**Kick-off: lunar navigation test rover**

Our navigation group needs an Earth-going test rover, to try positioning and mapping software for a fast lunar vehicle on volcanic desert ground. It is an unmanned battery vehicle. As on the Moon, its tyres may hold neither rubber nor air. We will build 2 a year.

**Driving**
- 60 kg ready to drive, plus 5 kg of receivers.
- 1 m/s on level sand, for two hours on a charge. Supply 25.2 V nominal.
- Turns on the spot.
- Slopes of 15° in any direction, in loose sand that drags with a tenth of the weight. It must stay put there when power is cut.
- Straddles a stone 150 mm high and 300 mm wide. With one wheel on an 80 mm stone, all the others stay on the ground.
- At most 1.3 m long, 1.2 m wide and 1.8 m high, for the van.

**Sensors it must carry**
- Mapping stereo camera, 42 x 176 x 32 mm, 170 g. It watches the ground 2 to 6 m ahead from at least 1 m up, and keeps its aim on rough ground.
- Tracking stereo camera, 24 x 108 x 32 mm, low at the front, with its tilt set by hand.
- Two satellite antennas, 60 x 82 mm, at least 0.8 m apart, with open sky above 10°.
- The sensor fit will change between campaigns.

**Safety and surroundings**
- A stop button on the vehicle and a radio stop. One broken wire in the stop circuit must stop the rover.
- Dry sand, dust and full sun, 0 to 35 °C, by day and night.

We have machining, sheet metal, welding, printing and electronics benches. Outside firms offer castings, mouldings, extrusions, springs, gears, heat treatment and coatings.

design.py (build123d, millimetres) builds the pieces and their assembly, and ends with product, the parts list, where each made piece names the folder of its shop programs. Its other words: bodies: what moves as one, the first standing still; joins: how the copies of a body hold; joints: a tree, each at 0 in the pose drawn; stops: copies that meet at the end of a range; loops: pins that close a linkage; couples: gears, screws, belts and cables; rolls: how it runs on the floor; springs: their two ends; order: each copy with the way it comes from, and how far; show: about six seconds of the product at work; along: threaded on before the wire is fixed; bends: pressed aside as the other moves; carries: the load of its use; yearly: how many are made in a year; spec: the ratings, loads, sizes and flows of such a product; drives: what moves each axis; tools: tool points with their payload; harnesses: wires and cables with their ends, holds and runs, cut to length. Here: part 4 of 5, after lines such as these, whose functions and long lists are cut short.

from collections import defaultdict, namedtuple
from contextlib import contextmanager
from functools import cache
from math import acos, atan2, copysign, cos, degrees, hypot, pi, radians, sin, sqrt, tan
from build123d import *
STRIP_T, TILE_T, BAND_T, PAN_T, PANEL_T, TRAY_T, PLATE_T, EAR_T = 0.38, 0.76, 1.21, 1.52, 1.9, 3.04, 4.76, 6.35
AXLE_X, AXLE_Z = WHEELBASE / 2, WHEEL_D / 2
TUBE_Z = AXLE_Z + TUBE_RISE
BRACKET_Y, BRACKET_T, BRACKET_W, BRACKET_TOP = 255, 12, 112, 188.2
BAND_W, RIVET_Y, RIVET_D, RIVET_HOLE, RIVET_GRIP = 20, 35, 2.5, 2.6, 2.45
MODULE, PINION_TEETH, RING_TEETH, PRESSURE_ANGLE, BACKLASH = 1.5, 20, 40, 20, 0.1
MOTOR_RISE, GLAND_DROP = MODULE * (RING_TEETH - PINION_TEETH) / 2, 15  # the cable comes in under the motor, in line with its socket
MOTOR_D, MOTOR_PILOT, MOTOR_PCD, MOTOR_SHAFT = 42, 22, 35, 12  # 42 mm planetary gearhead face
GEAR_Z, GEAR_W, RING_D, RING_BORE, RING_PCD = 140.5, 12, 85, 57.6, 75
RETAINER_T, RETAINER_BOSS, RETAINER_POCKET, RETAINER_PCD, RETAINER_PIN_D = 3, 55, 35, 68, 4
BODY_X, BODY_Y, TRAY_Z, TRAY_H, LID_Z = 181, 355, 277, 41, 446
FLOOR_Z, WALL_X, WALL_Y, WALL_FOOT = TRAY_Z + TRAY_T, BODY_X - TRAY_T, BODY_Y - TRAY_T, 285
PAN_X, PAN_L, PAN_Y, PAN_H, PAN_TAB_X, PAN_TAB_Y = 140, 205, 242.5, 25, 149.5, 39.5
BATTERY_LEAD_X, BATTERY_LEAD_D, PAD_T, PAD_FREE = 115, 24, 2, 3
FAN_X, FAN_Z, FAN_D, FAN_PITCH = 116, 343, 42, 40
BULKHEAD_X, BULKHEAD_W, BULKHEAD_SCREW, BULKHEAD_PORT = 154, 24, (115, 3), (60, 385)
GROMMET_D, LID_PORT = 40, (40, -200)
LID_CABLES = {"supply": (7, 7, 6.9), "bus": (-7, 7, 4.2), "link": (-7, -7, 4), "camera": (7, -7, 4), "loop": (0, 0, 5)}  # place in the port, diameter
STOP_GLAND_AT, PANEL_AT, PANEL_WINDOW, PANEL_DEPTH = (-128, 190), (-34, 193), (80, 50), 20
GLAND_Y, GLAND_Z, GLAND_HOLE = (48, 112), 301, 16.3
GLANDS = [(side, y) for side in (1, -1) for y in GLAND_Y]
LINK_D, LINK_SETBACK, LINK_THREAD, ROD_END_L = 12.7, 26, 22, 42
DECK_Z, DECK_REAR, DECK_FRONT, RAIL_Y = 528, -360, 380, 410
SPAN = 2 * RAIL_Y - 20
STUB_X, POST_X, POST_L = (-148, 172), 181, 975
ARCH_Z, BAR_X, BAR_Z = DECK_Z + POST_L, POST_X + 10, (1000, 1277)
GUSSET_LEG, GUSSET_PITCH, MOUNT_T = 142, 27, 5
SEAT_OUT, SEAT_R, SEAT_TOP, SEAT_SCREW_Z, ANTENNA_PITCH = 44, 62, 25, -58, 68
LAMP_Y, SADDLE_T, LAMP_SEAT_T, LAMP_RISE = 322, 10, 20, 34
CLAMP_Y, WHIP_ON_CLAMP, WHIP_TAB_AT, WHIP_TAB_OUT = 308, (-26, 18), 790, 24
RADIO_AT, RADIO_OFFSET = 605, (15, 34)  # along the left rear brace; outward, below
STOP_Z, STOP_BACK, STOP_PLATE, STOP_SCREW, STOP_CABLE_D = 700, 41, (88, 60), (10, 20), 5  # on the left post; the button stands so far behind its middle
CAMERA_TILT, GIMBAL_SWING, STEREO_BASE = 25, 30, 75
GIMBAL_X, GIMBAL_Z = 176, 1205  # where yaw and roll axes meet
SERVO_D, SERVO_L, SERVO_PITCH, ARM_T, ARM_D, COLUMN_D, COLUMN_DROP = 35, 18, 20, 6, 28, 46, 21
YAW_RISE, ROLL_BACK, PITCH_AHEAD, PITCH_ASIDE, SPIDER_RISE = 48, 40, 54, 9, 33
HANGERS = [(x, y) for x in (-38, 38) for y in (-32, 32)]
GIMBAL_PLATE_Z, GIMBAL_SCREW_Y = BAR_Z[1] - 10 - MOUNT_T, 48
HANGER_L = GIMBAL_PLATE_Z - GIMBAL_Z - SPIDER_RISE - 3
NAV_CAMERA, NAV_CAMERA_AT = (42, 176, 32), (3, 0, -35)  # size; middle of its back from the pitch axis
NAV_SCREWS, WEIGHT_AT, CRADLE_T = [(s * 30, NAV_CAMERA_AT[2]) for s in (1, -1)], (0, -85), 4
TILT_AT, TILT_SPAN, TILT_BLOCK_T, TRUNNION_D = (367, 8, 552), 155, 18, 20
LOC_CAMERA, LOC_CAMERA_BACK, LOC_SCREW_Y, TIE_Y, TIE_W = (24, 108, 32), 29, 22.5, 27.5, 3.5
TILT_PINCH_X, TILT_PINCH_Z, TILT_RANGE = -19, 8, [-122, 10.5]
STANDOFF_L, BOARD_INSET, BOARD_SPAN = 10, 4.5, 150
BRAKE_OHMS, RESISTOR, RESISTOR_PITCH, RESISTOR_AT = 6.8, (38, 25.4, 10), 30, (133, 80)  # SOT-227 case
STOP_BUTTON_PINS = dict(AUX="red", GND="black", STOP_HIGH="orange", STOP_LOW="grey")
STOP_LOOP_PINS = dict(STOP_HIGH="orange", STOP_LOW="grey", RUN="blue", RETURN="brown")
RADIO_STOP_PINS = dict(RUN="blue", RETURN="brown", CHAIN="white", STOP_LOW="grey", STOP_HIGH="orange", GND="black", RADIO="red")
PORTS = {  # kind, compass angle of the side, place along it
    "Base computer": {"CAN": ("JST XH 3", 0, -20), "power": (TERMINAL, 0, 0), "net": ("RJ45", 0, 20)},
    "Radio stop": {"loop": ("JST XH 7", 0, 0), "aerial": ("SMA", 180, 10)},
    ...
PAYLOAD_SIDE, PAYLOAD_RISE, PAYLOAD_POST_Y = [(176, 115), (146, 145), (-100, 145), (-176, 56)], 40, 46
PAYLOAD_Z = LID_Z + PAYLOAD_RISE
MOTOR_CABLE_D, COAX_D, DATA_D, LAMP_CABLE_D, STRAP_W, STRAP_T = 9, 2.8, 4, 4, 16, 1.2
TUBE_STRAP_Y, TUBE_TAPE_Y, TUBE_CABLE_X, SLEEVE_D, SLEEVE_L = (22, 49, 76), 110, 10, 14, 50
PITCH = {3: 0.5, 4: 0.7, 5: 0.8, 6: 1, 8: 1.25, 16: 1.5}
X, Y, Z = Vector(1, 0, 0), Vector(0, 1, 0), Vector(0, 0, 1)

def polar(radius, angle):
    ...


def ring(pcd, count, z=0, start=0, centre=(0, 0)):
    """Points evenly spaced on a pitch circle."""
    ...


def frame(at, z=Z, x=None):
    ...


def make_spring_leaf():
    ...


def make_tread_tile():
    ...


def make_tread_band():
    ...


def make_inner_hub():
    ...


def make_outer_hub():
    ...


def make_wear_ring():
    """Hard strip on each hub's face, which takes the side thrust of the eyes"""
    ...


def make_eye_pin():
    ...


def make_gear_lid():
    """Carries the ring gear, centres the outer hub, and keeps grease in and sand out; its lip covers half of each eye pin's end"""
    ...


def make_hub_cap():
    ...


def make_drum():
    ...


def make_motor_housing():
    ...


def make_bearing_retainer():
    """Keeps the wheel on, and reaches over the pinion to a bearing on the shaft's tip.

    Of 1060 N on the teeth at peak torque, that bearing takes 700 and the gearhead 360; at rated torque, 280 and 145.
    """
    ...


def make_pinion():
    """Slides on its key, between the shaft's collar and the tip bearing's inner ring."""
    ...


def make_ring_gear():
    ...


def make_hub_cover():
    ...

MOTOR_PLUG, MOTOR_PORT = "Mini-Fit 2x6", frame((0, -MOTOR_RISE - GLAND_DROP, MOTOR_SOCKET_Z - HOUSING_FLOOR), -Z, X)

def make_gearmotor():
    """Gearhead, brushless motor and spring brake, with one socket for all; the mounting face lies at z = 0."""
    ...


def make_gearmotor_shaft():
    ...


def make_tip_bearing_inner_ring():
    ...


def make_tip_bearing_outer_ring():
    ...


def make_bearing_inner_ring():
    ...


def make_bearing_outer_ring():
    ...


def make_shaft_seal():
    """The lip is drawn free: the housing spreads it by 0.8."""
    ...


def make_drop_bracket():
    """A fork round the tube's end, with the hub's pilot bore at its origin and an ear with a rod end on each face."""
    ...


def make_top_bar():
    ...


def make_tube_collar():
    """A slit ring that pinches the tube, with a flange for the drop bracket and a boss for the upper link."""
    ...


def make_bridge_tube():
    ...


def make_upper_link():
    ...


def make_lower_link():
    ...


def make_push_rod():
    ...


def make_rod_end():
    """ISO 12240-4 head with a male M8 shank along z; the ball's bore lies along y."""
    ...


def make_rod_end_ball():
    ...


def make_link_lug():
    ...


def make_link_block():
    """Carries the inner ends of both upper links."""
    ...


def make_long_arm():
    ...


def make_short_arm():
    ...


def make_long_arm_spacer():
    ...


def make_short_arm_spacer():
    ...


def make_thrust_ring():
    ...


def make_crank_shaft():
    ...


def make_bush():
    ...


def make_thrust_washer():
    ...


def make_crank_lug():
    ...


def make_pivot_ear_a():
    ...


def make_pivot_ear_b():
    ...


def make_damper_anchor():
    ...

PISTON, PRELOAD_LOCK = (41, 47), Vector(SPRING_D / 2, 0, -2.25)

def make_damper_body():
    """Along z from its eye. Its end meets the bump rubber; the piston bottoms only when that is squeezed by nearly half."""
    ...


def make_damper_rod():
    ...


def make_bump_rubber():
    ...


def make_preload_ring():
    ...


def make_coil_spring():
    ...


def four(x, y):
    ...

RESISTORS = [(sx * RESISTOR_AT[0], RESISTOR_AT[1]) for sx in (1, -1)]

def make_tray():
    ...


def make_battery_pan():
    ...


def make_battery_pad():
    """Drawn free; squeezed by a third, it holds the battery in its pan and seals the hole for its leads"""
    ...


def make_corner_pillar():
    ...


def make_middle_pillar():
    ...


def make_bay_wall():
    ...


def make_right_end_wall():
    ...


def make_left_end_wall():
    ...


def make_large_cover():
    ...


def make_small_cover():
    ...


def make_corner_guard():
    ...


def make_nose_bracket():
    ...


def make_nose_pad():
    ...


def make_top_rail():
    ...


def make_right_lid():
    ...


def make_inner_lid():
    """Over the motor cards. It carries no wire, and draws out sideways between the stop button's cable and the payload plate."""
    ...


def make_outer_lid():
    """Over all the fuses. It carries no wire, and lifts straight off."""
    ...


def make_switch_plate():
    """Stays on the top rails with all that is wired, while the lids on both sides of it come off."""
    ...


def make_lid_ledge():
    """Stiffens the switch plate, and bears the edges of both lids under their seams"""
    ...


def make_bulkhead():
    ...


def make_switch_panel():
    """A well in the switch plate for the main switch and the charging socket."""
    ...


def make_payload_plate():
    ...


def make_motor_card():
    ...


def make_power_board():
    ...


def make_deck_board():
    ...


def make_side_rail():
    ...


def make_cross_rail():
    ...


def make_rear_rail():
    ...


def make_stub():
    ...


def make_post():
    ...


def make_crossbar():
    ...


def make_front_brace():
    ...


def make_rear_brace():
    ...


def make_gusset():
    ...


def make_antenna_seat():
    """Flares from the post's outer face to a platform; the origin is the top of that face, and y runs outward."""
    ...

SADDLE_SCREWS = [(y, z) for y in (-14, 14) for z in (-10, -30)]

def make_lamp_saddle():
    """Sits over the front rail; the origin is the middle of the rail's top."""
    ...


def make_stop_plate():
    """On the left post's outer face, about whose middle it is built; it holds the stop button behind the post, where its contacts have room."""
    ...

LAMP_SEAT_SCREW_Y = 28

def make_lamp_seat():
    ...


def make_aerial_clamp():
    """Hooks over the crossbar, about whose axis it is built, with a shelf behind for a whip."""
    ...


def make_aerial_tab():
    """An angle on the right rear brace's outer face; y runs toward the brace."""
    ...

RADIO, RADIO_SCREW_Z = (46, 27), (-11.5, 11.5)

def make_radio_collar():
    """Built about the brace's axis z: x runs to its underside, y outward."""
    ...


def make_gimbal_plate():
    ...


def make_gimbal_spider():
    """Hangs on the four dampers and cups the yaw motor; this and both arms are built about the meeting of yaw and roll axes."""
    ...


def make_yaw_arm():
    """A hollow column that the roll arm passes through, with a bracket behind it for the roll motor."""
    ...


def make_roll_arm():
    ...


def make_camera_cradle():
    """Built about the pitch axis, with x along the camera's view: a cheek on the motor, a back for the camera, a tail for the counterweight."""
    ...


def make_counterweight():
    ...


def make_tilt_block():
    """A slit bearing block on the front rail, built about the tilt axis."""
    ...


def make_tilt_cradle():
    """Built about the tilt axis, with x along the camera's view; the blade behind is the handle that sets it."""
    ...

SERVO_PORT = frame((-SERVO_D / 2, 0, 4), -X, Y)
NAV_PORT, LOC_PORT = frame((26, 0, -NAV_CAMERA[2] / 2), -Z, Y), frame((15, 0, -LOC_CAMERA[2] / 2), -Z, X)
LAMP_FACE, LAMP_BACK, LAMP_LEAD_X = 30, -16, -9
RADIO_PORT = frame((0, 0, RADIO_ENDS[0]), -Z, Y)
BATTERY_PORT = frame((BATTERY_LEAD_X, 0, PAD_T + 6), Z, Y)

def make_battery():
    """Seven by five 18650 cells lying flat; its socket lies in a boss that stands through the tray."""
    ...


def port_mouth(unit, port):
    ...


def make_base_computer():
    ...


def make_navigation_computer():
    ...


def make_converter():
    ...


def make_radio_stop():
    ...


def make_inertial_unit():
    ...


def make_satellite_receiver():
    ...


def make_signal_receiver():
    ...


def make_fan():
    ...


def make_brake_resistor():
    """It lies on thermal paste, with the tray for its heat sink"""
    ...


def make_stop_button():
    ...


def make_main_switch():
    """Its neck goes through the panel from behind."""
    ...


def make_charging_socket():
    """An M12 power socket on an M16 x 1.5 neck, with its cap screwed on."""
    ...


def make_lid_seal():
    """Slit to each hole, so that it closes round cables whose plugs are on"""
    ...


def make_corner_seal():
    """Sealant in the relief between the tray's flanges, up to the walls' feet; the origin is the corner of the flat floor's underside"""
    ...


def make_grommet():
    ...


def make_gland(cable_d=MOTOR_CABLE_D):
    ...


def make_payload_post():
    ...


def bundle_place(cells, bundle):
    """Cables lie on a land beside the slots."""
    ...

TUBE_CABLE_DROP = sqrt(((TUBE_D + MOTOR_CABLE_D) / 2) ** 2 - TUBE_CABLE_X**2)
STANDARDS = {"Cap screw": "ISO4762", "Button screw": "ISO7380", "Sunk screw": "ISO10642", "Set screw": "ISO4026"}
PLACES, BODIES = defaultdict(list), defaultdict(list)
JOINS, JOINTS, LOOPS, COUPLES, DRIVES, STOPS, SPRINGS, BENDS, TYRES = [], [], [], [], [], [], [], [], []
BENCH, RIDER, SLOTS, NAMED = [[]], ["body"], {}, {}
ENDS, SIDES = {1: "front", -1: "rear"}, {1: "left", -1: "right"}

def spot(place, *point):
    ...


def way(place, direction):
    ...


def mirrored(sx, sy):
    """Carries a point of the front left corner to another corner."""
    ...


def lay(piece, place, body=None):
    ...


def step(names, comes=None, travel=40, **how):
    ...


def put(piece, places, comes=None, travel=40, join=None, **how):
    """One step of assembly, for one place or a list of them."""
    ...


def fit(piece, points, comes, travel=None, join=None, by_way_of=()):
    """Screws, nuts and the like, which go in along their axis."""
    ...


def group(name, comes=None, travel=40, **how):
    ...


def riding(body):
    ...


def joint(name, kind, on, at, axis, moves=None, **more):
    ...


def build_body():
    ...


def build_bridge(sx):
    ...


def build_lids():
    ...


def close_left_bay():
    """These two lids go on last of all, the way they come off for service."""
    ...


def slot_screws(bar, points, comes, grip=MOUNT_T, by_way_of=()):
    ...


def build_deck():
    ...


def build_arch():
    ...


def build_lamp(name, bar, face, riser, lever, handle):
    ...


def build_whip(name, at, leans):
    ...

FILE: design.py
def build_fittings():
    rail, top, bar = NAMED["front rail"], NAMED["top bar"], NAMED["bar", BAR_Z[1]]
    stop = Vector(POST_X, RAIL_Y + 10, STOP_Z)
    with group("stop", Y):
        put("Stop plate", frame(stop, Y, X))
        put("Stop button", frame(stop + (-STOP_BACK, MOUNT_T, 0), Y, X), Y)
        fit("Panel nut", [stop - X * STOP_BACK], -Y, 45)
    slot_screws(NAMED["post", 1], [stop + (x, 0, z) for x, z in four(*STOP_SCREW)], Y)
    for sy in SIDES:
        face = Vector(DECK_FRONT - 10, sy * LAMP_Y, DECK_Z)
        put("Lamp saddle", Pos(face), Z, 50)
        slot_screws(rail, [face + (10, *p) for p in SADDLE_SCREWS], X)
        build_lamp(SIDES[sy], rail, face, SADDLE_T, Y * sy, Z if sy < 0 else X + Z)
        put("Aerial clamp", Pos(BAR_X, sy * CLAMP_Y, BAR_Z[1]), Z)
        slot_screws(bar, [(BAR_X + 10, sy * CLAMP_Y, BAR_Z[1])], X)
    face = Vector(BAR_X, 0, ARCH_Z)
    put("Lamp seat", Pos(face), Z)
    slot_screws(top, [face + Y * s * LAMP_SEAT_SCREW_Y for s in SIDES], Z)
    build_lamp("top", top, face, LAMP_SEAT_T, -Y, X)
    build_whip("bar", Vector(BAR_X, -CLAMP_Y, BAR_Z[1]) + (*WHIP_ON_CLAMP, 19), polar(1, 225))
    brace, line = NAMED["brace", -1]
    face = spot(line, 0, -10, WHIP_TAB_AT)
    put("Aerial tab", Pos(face), -Y)
    slot_screws(brace, [face], -Y)
    build_whip("brace", face + (0, -WHIP_TAB_OUT, 14), polar(1, -35))
    brace, line = NAMED["brace", 1]
    collar = line * Pos(0, 0, RADIO_AT)
    radio = NAMED["radio"] = collar * Pos(RADIO_OFFSET[1], RADIO_OFFSET[0], 0)
    with group("radio", way(line, X)):
        put("Radio", radio)
        put("Radio collar", collar, way(line, -Z), 120)
        fit("Button screw M4x10", [spot(radio, RADIO[1] / 2 + 4, 0, 0)], way(line, X))
    slot_screws(brace, [spot(collar, 0, -10, z) for z in RADIO_SCREW_Z], -Y)


PITCHED = Pos(GIMBAL_X + PITCH_AHEAD, 0, GIMBAL_Z) * Rot(0, CAMERA_TILT, 0)
TILTED = Pos(TILT_AT) * Rot(0, CAMERA_TILT, 0)


def build_gimbal():
    centre = Pos(GIMBAL_X, 0, GIMBAL_Z)

    def motor(name, at, along, across, thick, arm, arm_place, arm_across):
        """A motor is screwed to what carries it, and the next arm to its rotor."""
        at, carrier = spot(centre, at), RIDER[-1]
        by = step([lay("Gimbal stator", frame(at, along, across)), lay("Gimbal rotor", frame(at, along, arm_across), name)], along, 70)
        fit(f"Button screw M3x{min(thick + 5, 10)}", [at - along * thick + across * s * SERVO_PITCH / 2 for s in ENDS], -along)
        with riding(name):
            put(arm, arm_place, along, 50)
            fit("Button screw M3x10", [at + along * (SERVO_L + ARM_T) + arm_across * s * SERVO_PITCH / 2 for s in ENDS], along)
        joint(name, "hinge", carrier, at, along, range=[-GIMBAL_SWING, GIMBAL_SWING])
        DRIVES.append({"joint": name, "by": by, "rated": 0.15, "peak": 0.3, "speed": 180, "brake": False})

    with group("gimbal", -Z):
        put("Gimbal spider", centre)
        motor("gimbal yaw", Z * YAW_RISE, -Z, Y, 3, "Yaw arm", centre, Y)
        with riding("gimbal yaw"):
            motor("gimbal roll", X * -ROLL_BACK, X, Y, ARM_T, "Roll arm", centre, Z)
        with riding("gimbal roll"):
            motor("gimbal pitch", Vector(PITCH_AHEAD, PITCH_ASIDE), -Y, X, ARM_T, "Camera cradle", PITCHED, way(PITCHED, Z))
        fit("Gimbal damper", [spot(centre, *p, SPIDER_RISE + 3) for p in HANGERS], Z, 20)
        fit("Button screw M3x8", [spot(centre, *p, SPIDER_RISE) for p in HANGERS], -Z)
        put("Gimbal plate", Pos(GIMBAL_X, 0, GIMBAL_PLATE_Z), Z)
        fit("Button screw M3x10", [(GIMBAL_X + x, y, GIMBAL_PLATE_Z + MOUNT_T) for x, y in HANGERS], Z)
    slot_screws(NAMED["bar", BAR_Z[1]], [(BAR_X, s * GIMBAL_SCREW_Y, BAR_Z[1] - 10) for s in SIDES], -Z)
    view, back = way(PITCHED, X), NAV_CAMERA_AT[0] - CRADLE_T
    with riding("gimbal pitch"):
        camera = PITCHED * Pos(NAV_CAMERA_AT)
        step([lay("Mapping camera", camera), lay("Mapping camera front", camera * Pos(NAV_CAMERA[0], 0, 0))], view)
        fit("Button screw M4x10", [spot(PITCHED, back, *p) for p in NAV_SCREWS], -view)
        fit("Counterweight", [spot(PITCHED, back, *WEIGHT_AT)], -view, 20)
        fit("Button screw M4x10", [spot(PITCHED, NAV_CAMERA_AT[0], *WEIGHT_AT)], view)


def build_tracking_camera():
    view, camera = way(TILTED, X), TILTED * Pos(LOC_CAMERA_BACK, 0, 0)
    seats = [Vector(TILT_AT) + Y * sy * (TILT_SPAN + TILT_BLOCK_T) / 2 for sy in SIDES]
    with group("tracking camera", X, 60):
        with riding("camera tilt"):
            cradle = put("Tilt cradle", TILTED)
            case, *_ = step([lay("Tracking camera", camera), lay("Tracking camera front", camera * Pos(LOC_CAMERA[0] - 2, 0, 0)),
                             *[lay("Tracking camera lens", camera * Pos(LOC_CAMERA[0] - 2, s * STEREO_BASE / 2, 0)) for s in SIDES]], view)
            fit("Button screw M4x12", [spot(camera, -7, s * LOC_SCREW_Y, 0) for s in SIDES], -view, 55)
            put("Camera tie", [camera * frame((LOC_CAMERA[0] / 2, s * TIE_Y, 0), Y, X) for s in SIDES], join=(case, "tie"), in_place="wound")
        for sy, seat in zip(SIDES, seats):
            clamp = put("Tilt block", Pos(seat), Y * sy)
            fit("Cap screw M4x25", [seat + (TILT_PINCH_X, 0, TILT_PINCH_Z)], Z)
            fit("Lock nut M4", [seat + (TILT_PINCH_X, 0, -11)], -Z, 8)
    slot_screws(NAMED["front rail"], [(DECK_FRONT, seat.Y, DECK_Z - z) for seat in seats for z in (10, 30)], X)
    joint("camera tilt", "hinge", "body", TILT_AT, Y, range=TILT_RANGE, holds_by=[clamp, cradle])


build_body()
for end in ENDS:
    build_bridge(end)
build_lids()
build_deck()
build_arch()
build_fittings()
build_gimbal()
build_tracking_camera()
close_left_bay()


# ---------------------------------------------------------------- wiring
#
# Rail      Source                                     Volts    Amps, peak  Loads, and the harness that reaches each
# BAT1, 2   a battery each, with its own 30 A fuse     21-29.4  15, 33      one pole each of the main switch; the two are never joined
# CHARGE    8 A charger, 10 A and an ideal diode each  28.8     8           both batteries, to 4.11 V a cell in 4.5 hours; the socket's pins are dead
# RAIL1     left battery                               21-29.4  15, 33      relay K1 for the front wheels; PAYLOAD
# RAIL2     right battery                              21-29.4  15, 33      relay K2 for the rear wheels; LOGIC and AUX
# AUX       2 A fuse, regulator                        12       0.6         fans; the stop loop and the coils of its relays; the power board's controller
# LOAD1, 2  K1 or K2; 7.5 A fuse and a chopper each    30-31.5  0, 4.6      a brake resistor each, when a battery takes no charge
# DRIVE1-4  K1 or K2; 15 A fuse each                   21-29.4  6, 15       card feeds; a motor cable from each card to motor, brake, Hall sensors and thermistor
# LOGIC     7.5 A fuse, first converter                12       5           navigation and base computer; inertial unit and tracking camera by USB
# PAYLOAD   7.5 A fuse, second converter, deck board   12       6           lamps, gimbal motors, receivers, radio stop, switch; mapping camera and radio by PoE
#
# The stop loop has two channels, one from AUX and one from ground. Each runs through a contact of its own in the stop button and in the
# radio stop, and they end as RUN and RETURN, with every relay's coil between them: either channel stops the rover, and so does a short
# between neighbouring pins or cores. Only the radio's start contact picks up the deck board's relay, which holds itself, feeds the gimbal
# and raises RUN. The cards then fill through resistors, and K1 and K2 close. When RUN falls these open, and by the wheel bus it also
# shuts each card's bridges and drops its brake, past the controllers. The power board compares the channels and the voltages on both
# sides of K1 and K2 at every stop, and allows no new start after a bridged channel or a welded relay.

HARNESSES = []
POWER, DECK, INSIDE = "Power board-1", "Deck board-1", "Inertial unit-1"
XT, PLUS_FIRST = (2, 1), (1, 2)  # the pins of plus and minus
XT60H = {"mm2": 5.5}  # its solder cups take AWG10


def header(board, number, **how):
    return {"board": board, "ref": f"J{number}", "keyed": "label", **how}


def plug(copy, kind, mouth, **how):
    return {"on": copy, "by": kind, "at": mouth.position, "out": way(mouth, Z), "row": way(mouth, X), **how}


def port(unit, name, copy=1, **how):
    return plug(f"{unit}-{copy}", PORTS[unit][name][0], PLACES[unit][copy - 1] * port_mouth(unit, name), keyed="label", **how)


def pair(net, gauge, amps, first=XT, second=PLUS_FIRST, back="GND"):
    colours = ("red", "black" if back == "GND" else "orange")
    return [[n, f"a.{a}", f"b.{b}", f"AWG{gauge} silicone {c}", amps] for n, a, b, c in zip((net, back), first, second, colours)]


def straight(gauge, amps, **colours):
    """Wires from pin to like pin."""
    return [[net, f"a.{k}", f"b.{k}", f"AWG{gauge} silicone {colour}", 0.05 if "CAN" in net else amps]
            for k, (net, colour) in enumerate(colours.items(), 1)]


def ready_made(kind, d=DATA_D, a="a", b="b"):
    return {"kind": kind, "d": d, "from": a, "to": b}


def jacketed(kind, d, *cores):
    """cores: net, first pin, second pin, colour, amps."""
    return [{**ready_made(kind, d), "cores": [[net, str(a), str(b), colour, amps] for net, a, b, colour, amps in cores]}]


def harness(name, ends, runs, **more):
    HARNESSES.append({"name": name, "ends": ends, "runs": runs, **more})


def connect(name, a, b, *via, cover=None, **more):
    """A harness of one run; its holds stand among the lengths and points of its way."""
    holds = {f"hold {k}": hold for k, hold in enumerate((v for v in via if isinstance(v, dict)), 1)}
    names = iter(holds)
    run = ["a", *[next(names) if isinstance(v, dict) else v for v in via], "b"]
    harness(name, {"a": a, "b": b}, [{"via": run, "cover": cover} if cover else run], holds=holds, **more)


def through_bulkhead(side, x, z):
    """From the left bay to the right one, so far off the grommet's middle."""
    return [(side * BULKHEAD_PORT[0] + x, y - BULKHEAD_W / 2, BULKHEAD_PORT[1] + z) for y in (25, -20)]


def through_lid(name):
    x, y, _ = LID_CABLES[name]
    return {"by": "Lid seal-1", "at": (LID_PORT[0] + x, LID_PORT[1] + y, LID_Z + PANEL_T / 2), "along": Z, "after": "@right lid"}


def taped(on, at, along):
    return {"by": "tape", "on": on, "at": at, "along": along}


def on_shelf(x, y, along, bundle):
    return taped("Payload plate-1", (x, y, PAYLOAD_Z + TRAY_T + bundle / 2), along)


def strapped(bar, cells, bundle, place):
    """Winds a strap round a profile; the bundle lies on the place's y side."""
    name = put(f"{'Bar' if cells == 1 else 'Rail'} strap {bundle}", place, join=(bar, "tie"), in_place="wound")  # closed by its hooks
    return {"by": name, "at": spot(place, *bundle_place(cells, bundle), 0), "along": way(place, Z)}


def beside(at, along, side):
    return frame(at, along, side.cross(along))


def on_front_rail(y, bundle=4):
    return strapped(NAMED["front rail"], 2, bundle, beside((DECK_FRONT - 10, y, DECK_Z - 20), Y, -X))


def numbered(name, holds):
    return {f"{name} {k}": hold for k, hold in enumerate(holds, 1)}


def wire_supply():
    inside = WALL_Y - TRAY_T
    pack = lambda sy: plug(NAMED["battery", sy], "XT60", Pos(0, sy * PAN_Y, TRAY_Z - PAD_T) * BATTERY_PORT, **XT60H)  # its lead's slack lets it down to be unplugged
    under = lambda piece, kind, depth, pitch, aside=0: plug(f"{piece}-1", kind, PLACES[piece][0] * frame((aside, 0, -depth), -Z, Y), pitch=pitch)
    on_floor = taped("Tray-1", (140, -150, FLOOR_Z + 5.5), Y)
    fan = lambda sy: plug(NAMED["fan", sy], "lead", frame((FAN_X - 25, sy * (inside - 5), FAN_Z), -X, Z))
    on_wall = lambda sy: taped(f"{SIDES[sy].title()} end wall-1", (10, sy * (inside - 1.5), FAN_Z + 5), X)
    resistor = lambda k: plug(f"Brake resistor-{k}", "lead", frame((*RESISTORS[k - 1], FLOOR_Z + RESISTOR[2]), Z, X))
    for name, a, b, via, wires in (
        ("Left battery", header(POWER, 1, **XT60H), pack(1), [265, (60, 325, 375), (125, 290, 385)], pair("BAT1", 10, 15, XT, XT)),
        ("Right battery", header(POWER, 2, **XT60H), pack(-1), [720, (-135, 300, 365), (-125, 220, 360), (45, 90, 385), *through_bulkhead(1, 5, 4), (130, -75, 345), on_floor,
                                                                255, (140, -260, 375)], pair("BAT2", 10, 15, XT, XT)),
        ("Main switch 1", header(POWER, 3), under("Main switch", "screw", 31, 16, 9), [240, (40, 310, 345), (-5, 235, 345)], pair("BAT1", 10, 15, PLUS_FIRST, back="RAIL1")),
        ("Main switch 2", header(POWER, 17), under("Main switch", "screw", 31, 16, -9), [220, (-60, 310, 345), (-40, 235, 345)], pair("BAT2", 10, 15, PLUS_FIRST, back="RAIL2")),
        ("Charging", header(POWER, 15), under("Charging socket", "solder", 14, 5), [205, (-14, 305, 355), (-12, 220, 370)], pair("CHARGE", 16, 8)),
        ("Front brake resistor", header(POWER, 18), resistor(1), [260, (45, 225, 335), (128, 125, 330)], pair("LOAD1", 18, 4.6, back="DUMP1")),
        ("Rear brake resistor", header(POWER, 19), resistor(2), [230, (-135, 230, 335), (-140, 125, 330)], pair("LOAD2", 18, 4.6, back="DUMP2")),
        ("Left fan", header(POWER, 14), fan(1), [225, (-70, 265, 365), (-50, 335, 370), on_wall(1), 82], pair("AUX", 24, 0.13, PLUS_FIRST)),
        ("Right fan", header(POWER, 13), fan(-1), [685, (-90, 210, 350), (-70, 110, 385), *through_bulkhead(-1, 5, 8), (-40, -290, 360), on_wall(-1), 82],
         pair("AUX", 24, 0.13, PLUS_FIRST)),
        ("Logic feed", header(POWER, 11), port("Converter", "in"), [545, (-68, 245, 345), (-78, 130, 365), *through_bulkhead(-1, -3, -8), (-80, -145, 335)],
         pair("LOGIC", 18, 2.5)),
        ("Payload feed", header(POWER, 10), port("Converter", "in", 2), [555, (85, 245, 350), *through_bulkhead(1, -4, -8), (122, -145, 325)],
         pair("PAYLOAD", 18, 3.2)),
        ("Navigation supply", port("Converter", "out a"), port("Navigation computer", "power"), [95, (-120, -157, 305)], pair("+12V", 16, 4, PLUS_FIRST)),
        ("Base supply", port("Base computer", "power"), port("Converter", "out b"),
         [520, (10, 185, 315), (-10, 130, 360), *through_bulkhead(-1, -8, 3), (-108, -150, 340)], pair("+12V", 18, 1, PLUS_FIRST)),
    ):
        connect(name, a, b, *via, cover="twisted", wires=wires, after=INSIDE)
    connect("Deck supply", port("Converter", "out a", 2), header(DECK, 1, after="@payload"), 205, (70, -165, 320), through_lid("supply"), 215, (58, -150, 560), after=INSIDE,
            cables=jacketed("2x1.25 cable", LID_CABLES["supply"][2], ("+12V", 1, 2, "red", 6), ("GND", 2, 1, "black", 6)))
    gland = {"by": NAMED["stop gland"], "at": (*STOP_GLAND_AT, LID_Z + PANEL_T), "along": Z}
    rear_hold, front_hold = [strapped(NAMED["side rail", 1], 2, STOP_CABLE_D, beside((x, RAIL_Y, DECK_Z - 20), X, -Y)) for x in (-75, 85)]
    connect("Stop button", header(POWER, 4, fitted_in_place=True), plug("Stop button-1", "lead", PLACES["Stop button"][0] * frame((0, 0, -36), -Z, Y)),
            226, (-85, 230, 345), (-130, 195, 365), gland, 380, (-141, 192, 469), (-200, 222, 475), (-217, 305, 490), (-190, 372, 502), rear_hold, 160, front_hold,
            246, (128, 386, 535), (138, 372, 600), (140, 353, 660), after="@stop",
            cables=jacketed("4x0.34 cable", STOP_CABLE_D, *[(net, k, k, colour, 0.3) for k, (net, colour) in enumerate(STOP_BUTTON_PINS.items(), 1)]))
    connect("Stop loop", header(POWER, 5), header(DECK, 10, after="@payload"), 545, (-20, 215, 335), (25, 110, 370), *through_bulkhead(1, -9, 2), (42, -150, 385), through_lid("loop"),
            265, (75, -190, 530), (140, -125, 560), after=INSIDE,
            cables=jacketed("4x0.34 cable", LID_CABLES["loop"][2], *[(net, k, k, colour, 0.3) for k, (net, colour) in enumerate(STOP_LOOP_PINS.items(), 1)]))
    connect("Radio stop", header(DECK, 11), port("Radio stop", "loop"), 205, (105, -110, 530), (10, -116, 522), cover="twisted",
            wires=straight(24, 0.3, **RADIO_STOP_PINS))
    for k, (length, over) in enumerate(((295, (100, 140, 355)), (215, (65, 170, 340)), (240, (-108, 165, 355)), (150, (-84, 195, 335))), 1):
        connect(f"Card feed {k}", header(POWER, 5 + k), header(f"Motor card-{k}", 1), length, over, cover="twisted",
                wires=pair(f"DRIVE{k}>+24V", 14, 6, XT, XT), after=INSIDE)
    for number, net, unit, amps, via in ((6, "SIGNAL", "Signal receiver", 0.5, [130, (30, -130, 522)]),
                                         (7, "GNSS", "Satellite receiver", 0.3, [135, (62, -40, 530), on_shelf(38, 22, Y, 3.5), 45]),
                                         (8, "SWITCH", "Network switch", 1.8, [165, (70, -10, 540), on_shelf(46, 50, Y, 3.5), 52, (36, 78, 503)])):
        connect(f"{unit} supply", header(DECK, number), port(unit, "power"), *via, cover="twisted", wires=pair(net, 22, amps, PLUS_FIRST))


def wire_data():
    can = dict(CANH="yellow", CANL="green", GND="black")
    connect("Base bus", port("Base computer", "CAN"), header(POWER, 12), 160, (25, 175, 305), (20, 225, 325), cover="twisted", wires=straight(26, 0.05, **can), after=INSIDE)
    card = lambda k, number: header(f"Motor card-{k}", number)
    for k, (a, b, length) in enumerate(((header(POWER, 16), card(2, 3), 170), (card(2, 4), card(1, 3), 80), (card(1, 4), card(3, 3), 55), (card(3, 4), card(4, 3), 80)), 1):
        connect(f"Wheel bus {k}", a, b, length, cover="twisted", wires=straight(26, 0.05, **can, RUN="blue"), after=INSIDE)
    computer = lambda name: port("Navigation computer", name)
    connect("Gimbal bus", computer("CAN"), header(DECK, 9, after="@payload"), 185, (32, -228, 330), through_lid("bus"), 195, (50, -170, 525), (85, -140, 545), after=INSIDE,
            cables=jacketed("2x0.25 twisted pair cable", LID_CABLES["bus"][2], ("CANH", 1, 2, "yellow", 0.05), ("CANL", 2, 1, "green", 0.05)))
    usb, patch = [ready_made("black USB cable")], [ready_made("yellow Cat6")]
    connect("Inertial unit", port("Inertial unit", "data"), computer("IMU"), 105, cables=usb, after=INSIDE)
    connect("Base link", port("Base computer", "net"), computer("base"), 570, (40, 205, 315), (20, 150, 385), (-45, 80, 400), *through_bulkhead(-1, 8, -3),
            (-52, -85, 345), (-55, -140, 298), cables=patch, after=INSIDE)
    connect("Deck link", computer("net"), port("Network switch", 4, after="@payload"), 195, (50, -270, 325), through_lid("link"), 350, (32, -130, 555), (105, -35, 545),
            cables=patch, after=INSIDE)
    connect("Satellite link", port("Satellite receiver", "net"), port("Network switch", 1), 130, (32, -14, 516), cables=patch)
    connect("Signal link", port("Signal receiver", "net"), port("Network switch", 3), 135, (85, -40, 505), cables=patch)
    camera = plug("Tracking camera-1", "USB-C", PLACES["Tracking camera"][0] * LOC_PORT, exit=-Y, after="@tracking camera")
    connect("Tracking camera", computer("camera"), camera, 215, (62, -290, 330), through_lid("camera"), 395, (130, -215, 500), (290, -190, 500), on_front_rail(-112),
            250, (345, -70, 480), (385, -60, 445), (420, -45, 490), cables=usb, after=INSIDE)


# The phases have 13 A contacts, and carry 12 A rms at peak torque. Hall sensors and thermistor lie inside a screen of their own, whose drain wire is the tenth core.
MOTOR_CORES = [("+3V3", "brown", 0.05), ("HALL_A", "white", 0.01), ("HALL_B", "green", 0.01), ("HALL_C", "orange", 0.01), ("TEMP", "yellow", 0.01), ("GND", "blue", 0.05),
               ("MA", "red 1.25 mm2", 5), ("BRAKE_FEED", "pink", 0.25), ("MB", "black 1.25 mm2", 5), ("GND", "violet", 0.01), ("BRAKE", "grey", 0.25), ("MC", "white 1.25 mm2", 5)]


def wire_wheels(sx):
    names = put("Tube strap", [frame((sx * AXLE_X, y, TUBE_Z), Y, -X) for y in TUBE_STRAP_Y], join=(NAMED["tube", sx], "tie"), in_place="wound")
    sleeve = put("Cable sleeve", frame((sx * AXLE_X, -TUBE_TAPE_Y, TUBE_Z), Y * -sx, X * sx), -Z, 20, (NAMED["tube", sx], "glue"))
    cores = [(net, pin, pin, colour, amps) for pin, (net, colour, amps) in enumerate(MOTOR_CORES, 1)]
    at, apart = mirrored(sx, 1), TUBE_STRAP_Y[1] - TUBE_STRAP_Y[0]
    hang = 55 if sx > 0 else 0  # the front loops hang below the tube
    for sy, k, loop in ((1, 1 - sx, [290 + hang, at(270, 10, 280 - hang), at(355, -50, 262 - hang)]),
                        (-1, 2 - sx, [305 + hang, at(270, 135, 275 - hang), at(370, 165, 255 - hang)])):
        under_tube = lambda y: at(AXLE_X - sy * TUBE_CABLE_X, y, TUBE_Z - TUBE_CABLE_DROP)
        wall = {"by": NAMED["body glands", sx][k % 2], "at": at(BODY_X + 10, GLANDS[k][1], GLAND_Z), "along": X}
        hub = {"by": NAMED["hub gland", sx, sy], "at": (sx * AXLE_X, sy * (BRACKET_Y - 15), AXLE_Z - GLAND_DROP), "along": Y}
        first, second, third = [{"by": name, "at": under_tube(y), "along": Y} for name, y in zip(names, TUBE_STRAP_Y)][::sy]
        last = taped(NAMED["tube", sx], under_tube(TUBE_TAPE_Y), Y) if sy > 0 else {"by": sleeve, "at": under_tube(-TUBE_TAPE_Y), "along": Y}
        connect(f"{ENDS[sx].title()} {SIDES[sy]} motor", header(NAMED["cards"][k], 2, fitted_in_place=True),
                plug(NAMED["motor", sx, sy][0], MOTOR_PLUG, PLACES["Gearmotor"][k] * MOTOR_PORT, fitted_in_place=True),
                73, wall, *loop, first, apart, second, apart, third, abs(last["at"].Y - third["at"].Y), last,
                200, hub, 46, after=f"@{ENDS[sx]} {SIDES[sy]} wheel", cables=jacketed("12x0.25 grey screened robot cable", MOTOR_CABLE_D, *cores))


def wire_aerials():
    antenna = lambda sy: plug(NAMED["antenna", sy], "lead", frame((POST_X - 29, sy * (RAIL_Y + 10 + SEAT_OUT), ARCH_Z + SEAT_TOP + 8), -X, Y))
    joint_end = lambda sy, drop: {"at": (POST_X - 72, sy * (RAIL_Y + 10 + SEAT_OUT), ARCH_Z - drop), "along": Z}
    coupling = lambda sy: {"coupling top": joint_end(sy, 0), "coupling foot": joint_end(sy, 60)}  # the antenna's lead is coupled to its cable under a sleeve
    down = lambda sy, *onward: [["antenna", 68, "coupling top"], {"via": ["coupling top", 60, "coupling foot"], "cover": "white shrink"},
                                ["coupling foot", 225 if sy > 0 else 205, (POST_X - 72, sy * 440, ARCH_Z - 130), *onward]]
    on_rail = lambda y, bundle: strapped(NAMED["rear rail"], 2, bundle, beside((DECK_REAR + 10, y, DECK_Z - 20), Y, X))
    whip = lambda name: plug(NAMED["whip", name][0], "lead", frame(NAMED["whip", name][1], -Z, X))
    brace, line = NAMED["brace", -1]
    harness("Right aerials",
            {"antenna": antenna(-1), "bar whip": whip("bar"), "brace whip": whip("brace"),
             "satellite": port("Satellite receiver", 1), "signal": port("Signal receiver", "aerial"), "stop": port("Radio stop", "aerial")},
            [*down(-1, "brace 1"), ["bar whip", 200, (160, -335, 1258), (135, -380, 1300), "brace 1"],
             ["brace whip", 302, spot(line, 0, -30, 720), spot(line, -16, -12, 600), "brace 3"],
             ["brace 1", 99, "brace 2", 232, "brace 3", 461, "brace 4", 150, (-348, -380, 555), (-332, -355, 525), "rail 1", 251, "rail 2", 160, (-300, -20, 505), "fork"],
             ["fork", 145, "satellite"], ["fork", 120, "signal"], ["fork", 160, "stop"]],
            holds={**coupling(-1), **numbered("brace", [strapped(brace, 1, 5, line * Pos(0, 0, s) * Rot(0, 0, 90)) for s in (833, 734, 502, 42)]),
                   **numbered("rail", [on_rail(y, 6) for y in (-317, -67)]), "fork": {"at": (-210, -20, 503), "along": X}},
            cables=[ready_made("coax", COAX_D, *ends) for ends in (("antenna", "satellite"), ("bar whip", "signal"), ("brace whip", "stop"))])
    brace, line = NAMED["brace", 1]
    harness("Left aerials",
            {"antenna": antenna(1), "radio": plug("Radio-1", "RJ45", NAMED["radio"] * RADIO_PORT),
             "satellite": port("Satellite receiver", 2), "switch": port("Network switch", 2)},
            [*down(1, "brace 1", 66, "brace 2", 260, "brace 3", 450, "brace 4"), ["radio", 458, spot(line, 14, 16, 350), "brace 4"],
             ["brace 4", 220, (-358, 425, 560), (-365, 385, 548), (-334, 345, 530), "rail 1", 150, "rail 2", 150, (-300, 95, 505), "fork"],
             ["fork", 133, "satellite"], ["fork", 255, (-150, 40, 522), "shelf", 148, (60, -24, 496), "switch"]],
            holds={**coupling(1), **numbered("brace", [strapped(brace, 1, bundle, line * Pos(0, 0, s)) for s, bundle in ((818, 3), (752, 3), (492, 3), (42, 6))]),
                   **numbered("rail", [on_rail(y, 6) for y in (300, 150)]), "fork": {"at": (-230, 88, 503), "along": X}, "shelf": on_shelf(-20, -20, X, DATA_D)},
            cables=[ready_made("coax", COAX_D, "antenna", "satellite"), ready_made("black Cat6", DATA_D, "radio", "switch")])


def wire_lamps():
    lamp = lambda name, side: plug(NAMED["lamp", name][0], "lead", frame(NAMED["lamp", name][1] + X * LAMP_LEAD_X + side * 29, side, X))
    cable = lambda a, b, net: {"kind": "2x0.25 cable", "d": LAMP_CABLE_D, "from": a, "to": b, "cores": [[net, "1", "1", "red", 0.9], ["GND", "2", "2", "black", 0.9]]}
    connect("Right lamp", lamp("right", Y), header(DECK, 2), 155, (358, -250, 560), on_front_rail(-190), 37, on_front_rail(-153),
            265, (330, -118, 520), (200, -117, 545), cables=[cable("a", "b", "LAMP_R")])
    harness("Left and top lamp", {"top": lamp("top", Y), "left": lamp("left", -Y), "top plug": header(DECK, 4), "left plug": header(DECK, 3)},
            [["top", 230, (205, 90, 1560), (208, 150, 1490), "bar", 488, (POST_X, 350, 1450), (170, 395, BAR_Z[1]), "post 1", 242, (174, 397, BAR_Z[0]), "post 2",
              279, "post 3", 370, (215, 375, 520), (310, 300, 475), "rail 1"],
             ["left", 150, (355, 255, 560), "rail 1"], ["rail 1", 51, "rail 2", 26, "rail 3", 175, (300, 80, 505), "fork"],
             ["fork", 185, (135, -45, 548), "top plug"], ["fork", 160, (160, -55, 540), "left plug"]],
            holds={"bar": strapped(NAMED["top bar"], 2, 4, beside((POST_X, 200, ARCH_Z - 10), Y, -Z)),
                   **numbered("post", [strapped(NAMED["post", 1], 2, 4, beside((POST_X, RAIL_Y, z), Z, -Y)) for z in (1137, 896, 617)]),
                   **numbered("rail", [on_front_rail(y, 7) for y in (201, 150, 124)]), "fork": {"at": (225, 25, 520), "along": polar(1, 45)}},
            cables=[cable("top", "top plug", "LAMP_T"), cable("left", "left plug", "LAMP_L")])


def wire_gimbal():
    yaw, roll, pitch = PLACES["Gimbal stator"]
    lines = dict(GIMBAL="red", GND="black", CANH="yellow", CANL="green")
    centre, bore_lead = Vector(GIMBAL_X, 0, GIMBAL_Z), Pos(0, 0, 10)
    connect("Roll motor", plug("Gimbal stator-1", "lead", yaw * bore_lead), plug("Gimbal stator-2", "JST GH 4", roll * SERVO_PORT),
            110, centre + (0, 0, 21), centre + (0, -21, 12), centre + (-18, -42, 5), cover="sleeve", wires=straight(28, 0.8, **lines))
    connect("Pitch motor", plug("Gimbal stator-2", "lead", roll * bore_lead), plug("Gimbal stator-3", "JST GH 4", pitch * SERVO_PORT),
            71, centre + (-12, 0, 0), cover="sleeve", wires=straight(28, 0.4, **lines))
    on_bar = lambda y: strapped(NAMED["bar", BAR_Z[0]], 1, 4, beside((BAR_X, y, BAR_Z[0]), Y, -X))
    upper, lower = (strapped(NAMED["post", -1], 2, 4, beside((POST_X, -RAIL_Y, z), Z, Y)) for z in (891, 588))
    rail = strapped(NAMED["side rail", -1], 2, 4, beside((247, -RAIL_Y, DECK_Z - 20), X, Y))
    connect("Mapping camera", plug("Mapping camera-1", "RJ45", PLACES["Mapping camera"][0] * NAV_PORT), port("Network switch", 5),
            290, (208, 5, 1055), (178, -15, 1003), on_bar(-77), 264, on_bar(-340), 130, upper, 303, lower, 120, (197, -392, 528), rail,
            470, (290, -360, 508), (235, -230, 520), (195, -80, 512), (150, -25, 505), cables=[ready_made("white Cat6 robot cable")])
    behind_bar = lambda y: taped(NAMED["bar", BAR_Z[1]], (BAR_X - 12, y, BAR_Z[1] + 6), Y)
    on_post = lambda z: taped(NAMED["post", -1], (POST_X - 16, 2 - SPAN / 2, z), Z)
    next_to = lambda hold, side: {**hold, "at": hold["at"] + side * DATA_D}
    connect("Gimbal feed", plug("Gimbal stator-1", "lead", yaw * frame(Z * 2, -Z, X)), header(DECK, 5, fitted_in_place=True),
            80, behind_bar(-60), 160, behind_bar(-220), 215, (170, -CLAMP_Y, BAR_Z[1] - 26), on_post(1200), 150, on_post(1050), 160, next_to(upper, -X),
            303, next_to(lower, -X), 126, (192, -392, 523), next_to(rail, -Z), 400, (295, -360, 500), (215, -215, 520), (140, -135, 535),
            cables=jacketed("4x0.25 twisted pair cable", DATA_D, *[(net, k, k, colour, 0.05 if "CAN" in net else 1.2) for k, (net, colour) in enumerate(lines.items(), 1)]))


wire_supply()
wire_data()
for end in ENDS:
    with riding(f"{ENDS[end]} bridge"):
        wire_wheels(end)
wire_aerials()
wire_lamps()
wire_gimbal()


# ---------------------------------------------------------------- bill of materials

ALU, ALU_SHEET, ALU_PROFILE = "aluminium 6061-T6", "aluminium 5052-H32", "aluminium 6063-T6"
BLACK, GREY, WHITE = "#1d1f22 plastic", "#6f7a7c plastic", "#eceef0 plastic"
MADE = [
    ("stainless spring steel 301", "#8f8062 steel", ["Spring leaf"]),  # straw-brown from stress relief
    ("stainless spring steel 301", "stainless steel", ["Wear ring"]),
    ("stainless steel 420", "stainless steel", ["Tread band", "Tread tile"]),
    ("stainless steel 304", "stainless steel", ["Eye pin"]),  # hard-drawn tube
    ("stainless steel 303", "stainless steel", ["Crank shaft", "Thrust ring"]),
    ("alloy steel 42CrMo4", "steel", ["Pinion"]),
    ("spring steel", "#2a201c paint", ["Coil spring"]),
    ("aluminium 7075-T6", "black anodised aluminium", ["Long arm", "Short arm"]),
    ("aluminium 7075-T6", "aluminium", ["Upper link", "Lower link", "Push rod"]),
    (ALU, "black anodised aluminium", ["Long arm spacer", "Short arm spacer", "Counterweight"]),
    (ALU, "aluminium", ["Inner hub", "Outer hub", "Hub cap", "Drum", "Motor housing", "Gear lid", "Bearing retainer", "Hub cover", "Drop bracket", "Top bar", "Tube collar",
                        "Bridge tube", "Link lug", "Link block", "Crank lug", "Damper anchor", "Corner pillar", "Middle pillar", "Top rail"]),
    (ALU_SHEET, "aluminium", ["Tray", "Battery pan", "Bay wall", "Right end wall", "Left end wall", "Right lid", "Inner lid", "Outer lid", "Switch plate",
                              "Lid ledge", "Bulkhead", "Corner guard", "Large cover", "Small cover", "Nose bracket",
                              "Payload plate", "Pivot ear a", "Pivot ear b"]),
    (ALU_PROFILE, "aluminium", ["Side rail", "Cross rail", "Rear rail", "Stub", "Post", "Crossbar", "Front brace", "Rear brace"]),
    ("ASA", BLACK, ["Gusset", "Antenna seat", "Gimbal plate", "Tilt block", "Nose pad"]),
    ("ASA", GREY, ["Lamp saddle", "Lamp seat", "Aerial clamp", "Aerial tab", "Radio collar"]),
    ("ASA", "#f0c000 plastic", ["Stop plate"]),
    ("PA12", BLACK, ["Gimbal spider", "Yaw arm", "Roll arm", "Camera cradle"]),
    ("PA12", "#aab2bd plastic", ["Tilt cradle", "Switch panel"]),
    ("foam", "black foam", ["Battery pad"]),
    ("FR4", "green", ["Motor card", "Power board", "Deck board"]),
]
PIECES = {name: {"folder": name.lower().replace(" ", "_"), "material": material, "finish": finish} for material, finish, names in MADE for name in names}


def threads(d, points, along, depth, male=False, pitch=None):
    return [{"male": male, "d": d, "pitch": pitch or PITCH[d], "from": Vector(p), "to": Vector(p) + along * depth} for p in points]


def bought(piece, name, finish=None, material=None, grams=None, tapped_for=None):
    told = {"bought": name, "finish": finish, "material": material, "grams": grams, "threads": tapped_for}
    PIECES[piece] = {key: value for key, value in told.items() if value}


for screw in [name for name in PLACES if name.rpartition(" ")[0] in STANDARDS]:
    bought(screw, f"{STANDARDS[screw.rpartition(' ')[0]]} {screw.rpartition(' ')[2]}", "stainless steel")
for size in (4, 5, 6, 8):
    bought(f"Lock nut M{size}", f"ISO10511 M{size}", "stainless steel")
for size in (3, 4, 5):
    bought(f"Clinch nut M{size}", f"CLINCH M{size}")
for dowel in [name for name in PLACES if name.startswith("Dowel")]:
    bought(dowel, f"slotted spring pin ISO 8752 {dowel.split()[1]}", "blackened steel", "spring steel")
bought("Jam nut", "ISO4035 M8", "stainless steel")
bought("Standoff", f"STANDOFF M3x{STANDOFF_L}")
bought("Insert", "INSERT M4x6")
bought("Rivet", f"RIVET {RIVET_D}x{RIVET_GRIP}", "stainless steel")
bought("Gland", "GLAND M16", BLACK)
bought("Stop gland", "cable gland M16x1.5 for a 5 mm cable", BLACK, "PA6", None, threads(16, [(0, 0, 0)], -Z, 8, True))
bought("Charging socket", "M12 power panel socket 63 V 16 A, IP67, with screw cap", "nickel", "brass", 25, threads(16, [(0, 0, 0)], -Z, 9, True))
bought("Gland nut", "gland lock nut M16x1.5", "nickel", "brass", None, threads(16, [(0, 0, 0)], Z, 3))
bought("Panel nut", "panel nut M22x1", "nickel", "brass", None, threads(22, [(0, 0, 0)], Z, 3, pitch=1))
bought("Aerial nut", "SMA nut 1/4-36", "brass", "brass", None, threads(6.35, [(0, 0, 0)], Z, 2, pitch=0.7))
bought("Slot nut", "T-slot nut M5, slot 6", "zinc steel", "steel", None, threads(5, [(0, 0, -0.5)], -Z, 4.8))
bought("Shoulder screw", "shoulder screw ISO 7379 8x20 M6", "stainless steel", "stainless steel 304", None, threads(6, [(0, 0, -20)], -Z, 11, True))
bought("Payload post", "hexagon spacer M4x40", "blackened steel", "steel", None,
       threads(4, [(0, 0, 0)], -Z, 6, True) + threads(4, [(0, 0, PAYLOAD_RISE)], -Z, 8))
bought("Bush", "flanged bronze bush ISO 3547 12x14x7, PTFE lined", "bronze", "phosphor bronze")
bought("Thrust washer", "bronze thrust washer ISO 6525 12x24x1.5, PTFE lined", "bronze", "phosphor bronze")
bought("Retainer pin", f"ISO2338 {RETAINER_PIN_D}x8")
bought("Grommet", "rubber grommet 40", "black rubber", "rubber EPDM")
bought("Lid seal", "split cable entry grommet 40, for five cables", "black rubber", "rubber EPDM")
bought("Corner seal", "silicone sealant, neutral cure", "#b4b8bc rubber", "silicone")
bought("Clamp lever", "clamp lever M5x30", BLACK, "zinc", 25, threads(5, [(0, 0, 0)], -Z, 30, True))
bought("Corner bracket", "corner bracket 35x35, slot 6", "aluminium", "aluminium A380")
bought("Small bracket", "corner bracket 20x20, slot 6", "aluminium", "aluminium A380")
bought("Pivot half", "pivot joint 20x20, slot 6", "aluminium", "zinc")
bought("End cap", "profile end cap 20x40", BLACK, "PA6")
for strap_name in [name for name in PLACES if " strap" in name]:
    bought(strap_name, "hook-and-loop cable strap", "#15171c fabric", "fabric")
bought("Camera tie", "cable tie 3.5", BLACK, "PA6")
bought("Cable sleeve", "self-adhesive rubber cable channel 9", "black rubber", "rubber EPDM")
bought("Brake resistor", f"thick-film brake resistor {BRAKE_OHMS} ohm 200 W, SOT-227, with leads", BLACK, ALU, 30)
bought("Shaft seal", "rotary shaft seal 85x100x9", "black rubber", "rubber NBR")
bought("Bearing inner ring", "ball bearing 61816-2RS 80x100x10", "steel", "bearing steel 100Cr6", 65)

bought("Bearing outer ring", "ball bearing 61816-2RS 80x100x10", "steel", "bearing steel 100Cr6", 85)
ROD_END = "rod end M8, sealed, with two 5 mm misalignment spacers"
bought("Rod end", ROD_END, "stainless steel", "stainless steel 304", None, threads(8, [(0, 0, ROD_END_L)], -Z, 25, True))
bought("Rod end ball", ROD_END, "stainless steel", "stainless steel 420")
bought("Tip bearing inner ring", "BEARING 6801")
bought("Tip bearing outer ring", "BEARING 6801")
bought("Ring gear", f"stock internal gear, module {MODULE}, {RING_TEETH} teeth, {RING_D}x{GEAR_W}, ordered with six M4", "steel", "carbon steel C45", None,
       threads(4, ring(RING_PCD, 6), Z, GEAR_W))
GEARMOTOR = ("brushless gear motor 24 V 130 W, planetary 43:1 for 15 N m and 360 N across its shaft, "
             "with Hall encoder, winding thermistor and 0.3 N m power-off brake")
bought("Gearmotor", GEARMOTOR, "blackened steel", "steel", 930, threads(4, ring(MOTOR_PCD, 4, 0, 45), -Z, 8))
bought("Gearmotor shaft", GEARMOTOR, "steel", "steel", 45)
DAMPER = "coil-over damper, 173 long, stroke 54"
bought("Damper body", DAMPER, "aluminium", ALU, 95, threads(24, [(0, 0, 13)], Z, 25, True, 1))
bought("Damper rod", DAMPER, "stainless steel", "steel", 80)
bought("Bump rubber", DAMPER, "black rubber", "rubber NBR")
bought("Preload ring", DAMPER, "aluminium", ALU, None, threads(24, [(0, 0, -4.5)], Z, 7.5, pitch=1) + threads(3, [PRELOAD_LOCK], -X, 9))
SERVO = "geared gimbal servo motor 12 V 0.15 N m, hollow shaft, with encoder and CAN driver"
bought("Gimbal stator", SERVO, "#16222f paint", ALU, 35, threads(3, ring(SERVO_PITCH, 2), Z, 6))
bought("Gimbal rotor", SERVO, "#16222f paint", ALU, 30, threads(3, ring(SERVO_PITCH, 2, SERVO_L), -Z, 6))
bought("Gimbal damper", "vibration mount M3, on a post", "#24452f plastic", ALU, 4, threads(3, [(0, 0, 0)], Z, 6) + threads(3, [(0, 0, HANGER_L)], -Z, 6))
bought("Mapping camera", "stereo camera, PoE 5 W", WHITE, "PC", 170, threads(4, [(0, y - NAV_CAMERA_AT[1], z - NAV_CAMERA_AT[2]) for y, z in NAV_SCREWS], X, 7))
bought("Mapping camera front", "stereo camera, PoE 5 W", "#2a1a14 plastic", "PC")
bought("Tracking camera", "stereo camera, USB 3 W", "#e0281e plastic", "PC", 90, threads(4, [(0, s * LOC_SCREW_Y, 0) for s in SIDES], X, 6))
bought("Tracking camera front", "stereo camera, USB 3 W", "#2a1a14 plastic", "PC")
bought("Tracking camera lens", "stereo camera, USB 3 W", "#2a1a14 plastic", "PC")
bought("Lamp", "LED work lamp 12 V 10 W", "#3d2f38 paint", "aluminium A380", 160, threads(5, [(0, 0, 0)], Z, 9))
bought("Lamp lens", "LED work lamp 12 V 10 W", "#f0d000 plastic", "PC")
bought("Satellite antenna", "multi-band GNSS patch antenna", "#39423f plastic", "PC", 120)
bought("Whip", "whip aerial on an SMA bulkhead", BLACK, "PC", 16, threads(6.35, [(0, 0, 0)], -Z, 10, True, 0.7))
bought("Radio", "outdoor WLAN access point, PoE 10 W", WHITE, "ASA", 190, threads(4, [(RADIO[1] / 2, 0, 0)], -X, 7))
bought("Battery", "lithium-ion battery 25.2 V 17.5 Ah with BMS protection, thermistor, 30 A fuse and XT60 socket", "#7a2420 plastic", "PC", 2100)
bought("Base computer", "base computer 12 V 10 W with CAN", "#2f7d3a paint", ALU, 260)
bought("Navigation computer", "navigation computer 12 V 45 W", "#1f7f99 paint", ALU, 850)
bought("Converter", "DC-DC converter 18-36 V to 12 V 10 A, common minus", "aluminium", ALU, 240)
bought("Radio stop", "radio stop receiver 12 V with two fail-safe stop contacts and a start contact", BLACK, "ABS", 45)
bought("Inertial unit", "inertial measurement unit, USB", "#b8202a paint", ALU, 55)
bought("Network switch", "PoE network switch 12 V, five ports", "#59636a paint", ALU, 190)
bought("Satellite receiver", "two-antenna GNSS receiver 12 V 3 W", "#7c8884 paint", ALU, 260)
bought("Signal receiver", "navigation signal receiver 12 V 5 W", "#4f6a58 paint", ALU, 160)
bought("Fan", "filter fan 50 mm 12 V 1.5 W", BLACK, "PBT-GF30", 25, threads(3, four(FAN_PITCH / 2, FAN_PITCH / 2), Z, 15))
bought("Stop button", "emergency stop switch 22 mm, 24 V 3 A, two normally closed contacts, sealed behind, with its cable", "#d81e1e plastic", "PA6", 55, threads(22, [(0, 0, 0)], -Z, 14, True, 1))
bought("Main switch", "two-pole battery isolator switch 48 V 50 A, IP67", "#d81e1e plastic", "PA6", 75, threads(22, [(0, 0, 0)], Z, 8, True, 1))


def copies(piece, shape):
    return [place * shape for place in PLACES[piece]]


if __name__ == "__main__":
    assembly = Compound(children=[
        *copies("Tray", make_tray()),  # Tray
        *copies("Link lug", make_link_lug()),  # Link lug
        *copies("Middle pillar", make_middle_pillar()),  # Middle pillar
        *copies("Bay wall", make_bay_wall()),  # Bay wall
        *copies("Top rail", make_top_rail()),  # Top rail
        *copies("Link block", make_link_block()),  # Link block
        *copies("Corner pillar", make_corner_pillar()),  # Corner pillar
        *copies("Crank lug", make_crank_lug()),  # Crank lug
        *copies("Left end wall", make_left_end_wall()),  # Left end wall
        *copies("Damper anchor", make_damper_anchor()),  # Damper anchor
        *copies("Battery pad", make_battery_pad()),  # Battery pad
        *copies("Battery pan", make_battery_pan()),  # Battery pan
        *copies("Right end wall", make_right_end_wall()),  # Right end wall
        *copies("Bulkhead", make_bulkhead()),  # Bulkhead
        *copies("Motor card", make_motor_card()),  # Motor card
        *copies("Power board", make_power_board()),  # Power board
        *copies("Crank shaft", make_crank_shaft()),  # Crank shaft
        *copies("Long arm", make_long_arm()),  # Long arm
        *copies("Long arm spacer", make_long_arm_spacer()),  # Long arm spacer
        *copies("Thrust ring", make_thrust_ring()),  # Thrust ring
        *copies("Short arm", make_short_arm()),  # Short arm
        *copies("Short arm spacer", make_short_arm_spacer()),  # Short arm spacer
        *copies("Pivot ear a", make_pivot_ear_a()),  # Pivot ear a
        *copies("Coil spring", make_coil_spring()),  # Coil spring
        *copies("Lower link", make_lower_link()),  # Lower link
        *copies("Upper link", make_upper_link()),  # Upper link
        *copies("Push rod", make_push_rod()),  # Push rod
        *copies("Pivot ear b", make_pivot_ear_b()),  # Pivot ear b
        *copies("Bridge tube", make_bridge_tube()),  # Bridge tube
        *copies("Tube collar", make_tube_collar()),  # Tube collar
        *copies("Drop bracket", make_drop_bracket()),  # Drop bracket
        *copies("Top bar", make_top_bar()),  # Top bar
        *copies("Motor housing", make_motor_housing()),  # Motor housing
        *copies("Drum", make_drum()),  # Drum
        *copies("Inner hub", make_inner_hub()),  # Inner hub
        *copies("Bearing retainer", make_bearing_retainer()),  # Bearing retainer
        *copies("Pinion", make_pinion()),  # Pinion
        *copies("Spring leaf", make_spring_leaf()),  # Spring leaf
        *copies("Tread band", make_tread_band()),  # Tread band
        *copies("Tread tile", make_tread_tile()),  # Tread tile
        *copies("Outer hub", make_outer_hub()),  # Outer hub
        *copies("Wear ring", make_wear_ring()),  # Wear ring
        *copies("Eye pin", make_eye_pin()),  # Eye pin
        *copies("Gear lid", make_gear_lid()),  # Gear lid
        *copies("Ring gear", make_ring_gear()),  # Ring gear
        *copies("Hub cap", make_hub_cap()),  # Hub cap
        *copies("Hub cover", make_hub_cover()),  # Hub cover
        *copies("Inner lid", make_inner_lid()),  # Inner lid
        *copies("Outer lid", make_outer_lid()),  # Outer lid
        *copies("Switch plate", make_switch_plate()),  # Switch plate
        *copies("Lid ledge", make_lid_ledge()),  # Lid ledge
        *copies("Corner guard", make_corner_guard()),  # Corner guard
        *copies("Large cover", make_large_cover()),  # Large cover
        *copies("Small cover", make_small_cover()),  # Small cover
        *copies("Nose bracket", make_nose_bracket()),  # Nose bracket
        *copies("Nose pad", make_nose_pad()),  # Nose pad
        *copies("Switch panel", make_switch_panel()),  # Switch panel
        *copies("Right lid", make_right_lid()),  # Right lid
        *copies("Payload plate", make_payload_plate()),  # Payload plate
        *copies("Deck board", make_deck_board()),  # Deck board
        *copies("Rear rail", make_rear_rail()),  # Rear rail
        *copies("Side rail", make_side_rail()),  # Side rail
        *copies("Cross rail", make_cross_rail()),  # Cross rail
        *copies("Stub", make_stub()),  # Stub
        *copies("Post", make_post()),  # Post
        *copies("Crossbar", make_crossbar()),  # Crossbar
        *copies("Gusset", make_gusset()),  # Gusset
        *copies("Antenna seat", make_antenna_seat()),  # Antenna seat
        *copies("Front brace", make_front_brace()),  # Front brace
        *copies("Rear brace", make_rear_brace()),  # Rear brace
        *copies("Lamp saddle", make_lamp_saddle()),  # Lamp saddle
        *copies("Aerial clamp", make_aerial_clamp()),  # Aerial clamp
        *copies("Lamp seat", make_lamp_seat()),  # Lamp seat
        *copies("Aerial tab", make_aerial_tab()),  # Aerial tab
        *copies("Radio collar", make_radio_collar()),  # Radio collar
        *copies("Stop plate", make_stop_plate()),  # Stop plate
        *copies("Gimbal spider", make_gimbal_spider()),  # Gimbal spider
        *copies("Yaw arm", make_yaw_arm()),  # Yaw arm
        *copies("Roll arm", make_roll_arm()),  # Roll arm
        *copies("Camera cradle", make_camera_cradle()),  # Camera cradle
        *copies("Gimbal plate", make_gimbal_plate()),  # Gimbal plate
        *copies("Counterweight", make_counterweight()),  # Counterweight
        *copies("Tilt cradle", make_tilt_cradle()),  # Tilt cradle
        *copies("Tilt block", make_tilt_block()),  # Tilt block
        *copies("Gland", make_gland()),  # Gland
        *copies("Stop gland", make_gland(STOP_CABLE_D)),  # Stop gland
        *copies("Bush", make_bush()),  # Bush
        *copies("Thrust washer", make_thrust_washer()),  # Thrust washer
        *copies("Fan", make_fan()),  # Fan
        *copies("Brake resistor", make_brake_resistor()),  # Brake resistor
        *copies("Battery", make_battery()),  # Battery
        *copies("Grommet", make_grommet()),  # Grommet
        *copies("Lid seal", make_lid_seal()),  # Lid seal
        *copies("Corner seal", make_corner_seal()),  # Corner seal
        *copies("Base computer", make_base_computer()),  # Base computer
        *copies("Radio stop", make_radio_stop()),  # Radio stop
        *copies("Navigation computer", make_navigation_computer()),  # Navigation computer
        *copies("Converter", make_converter()),  # Converter
        *copies("Inertial unit", make_inertial_unit()),  # Inertial unit
        *copies("Damper body", make_damper_body()),  # Damper body
        *copies("Damper rod", make_damper_rod()),  # Damper rod
        *copies("Bump rubber", make_bump_rubber()),  # Bump rubber
        *copies("Preload ring", make_preload_ring()),  # Preload ring
        *copies("Rod end", make_rod_end()),  # Rod end
        *copies("Rod end ball", make_rod_end_ball()),  # Rod end ball
        *copies("Gearmotor", make_gearmotor()),  # Gearmotor
        *copies("Gearmotor shaft", make_gearmotor_shaft()),  # Gearmotor shaft
        *copies("Bearing inner ring", make_bearing_inner_ring()),  # Bearing inner ring
        *copies("Bearing outer ring", make_bearing_outer_ring()),  # Bearing outer ring
        *copies("Tip bearing inner ring", make_tip_bearing_inner_ring()),  # Tip bearing inner ring
        *copies("Tip bearing outer ring", make_tip_bearing_outer_ring()),  # Tip bearing outer ring
        *copies("Shaft seal", make_shaft_seal()),  # Shaft seal
        *copies("Stop button", make_stop_button()),  # Stop button
        *copies("Charging socket", make_charging_socket()),  # Charging socket
        *copies("Main switch", make_main_switch()),  # Main switch
        *copies("Payload post", make_payload_post()),  # Payload post
        *copies("Signal receiver", make_signal_receiver()),  # Signal receiver
        *copies("Satellite receiver", make_satellite_receiver()),  # Satellite receiver
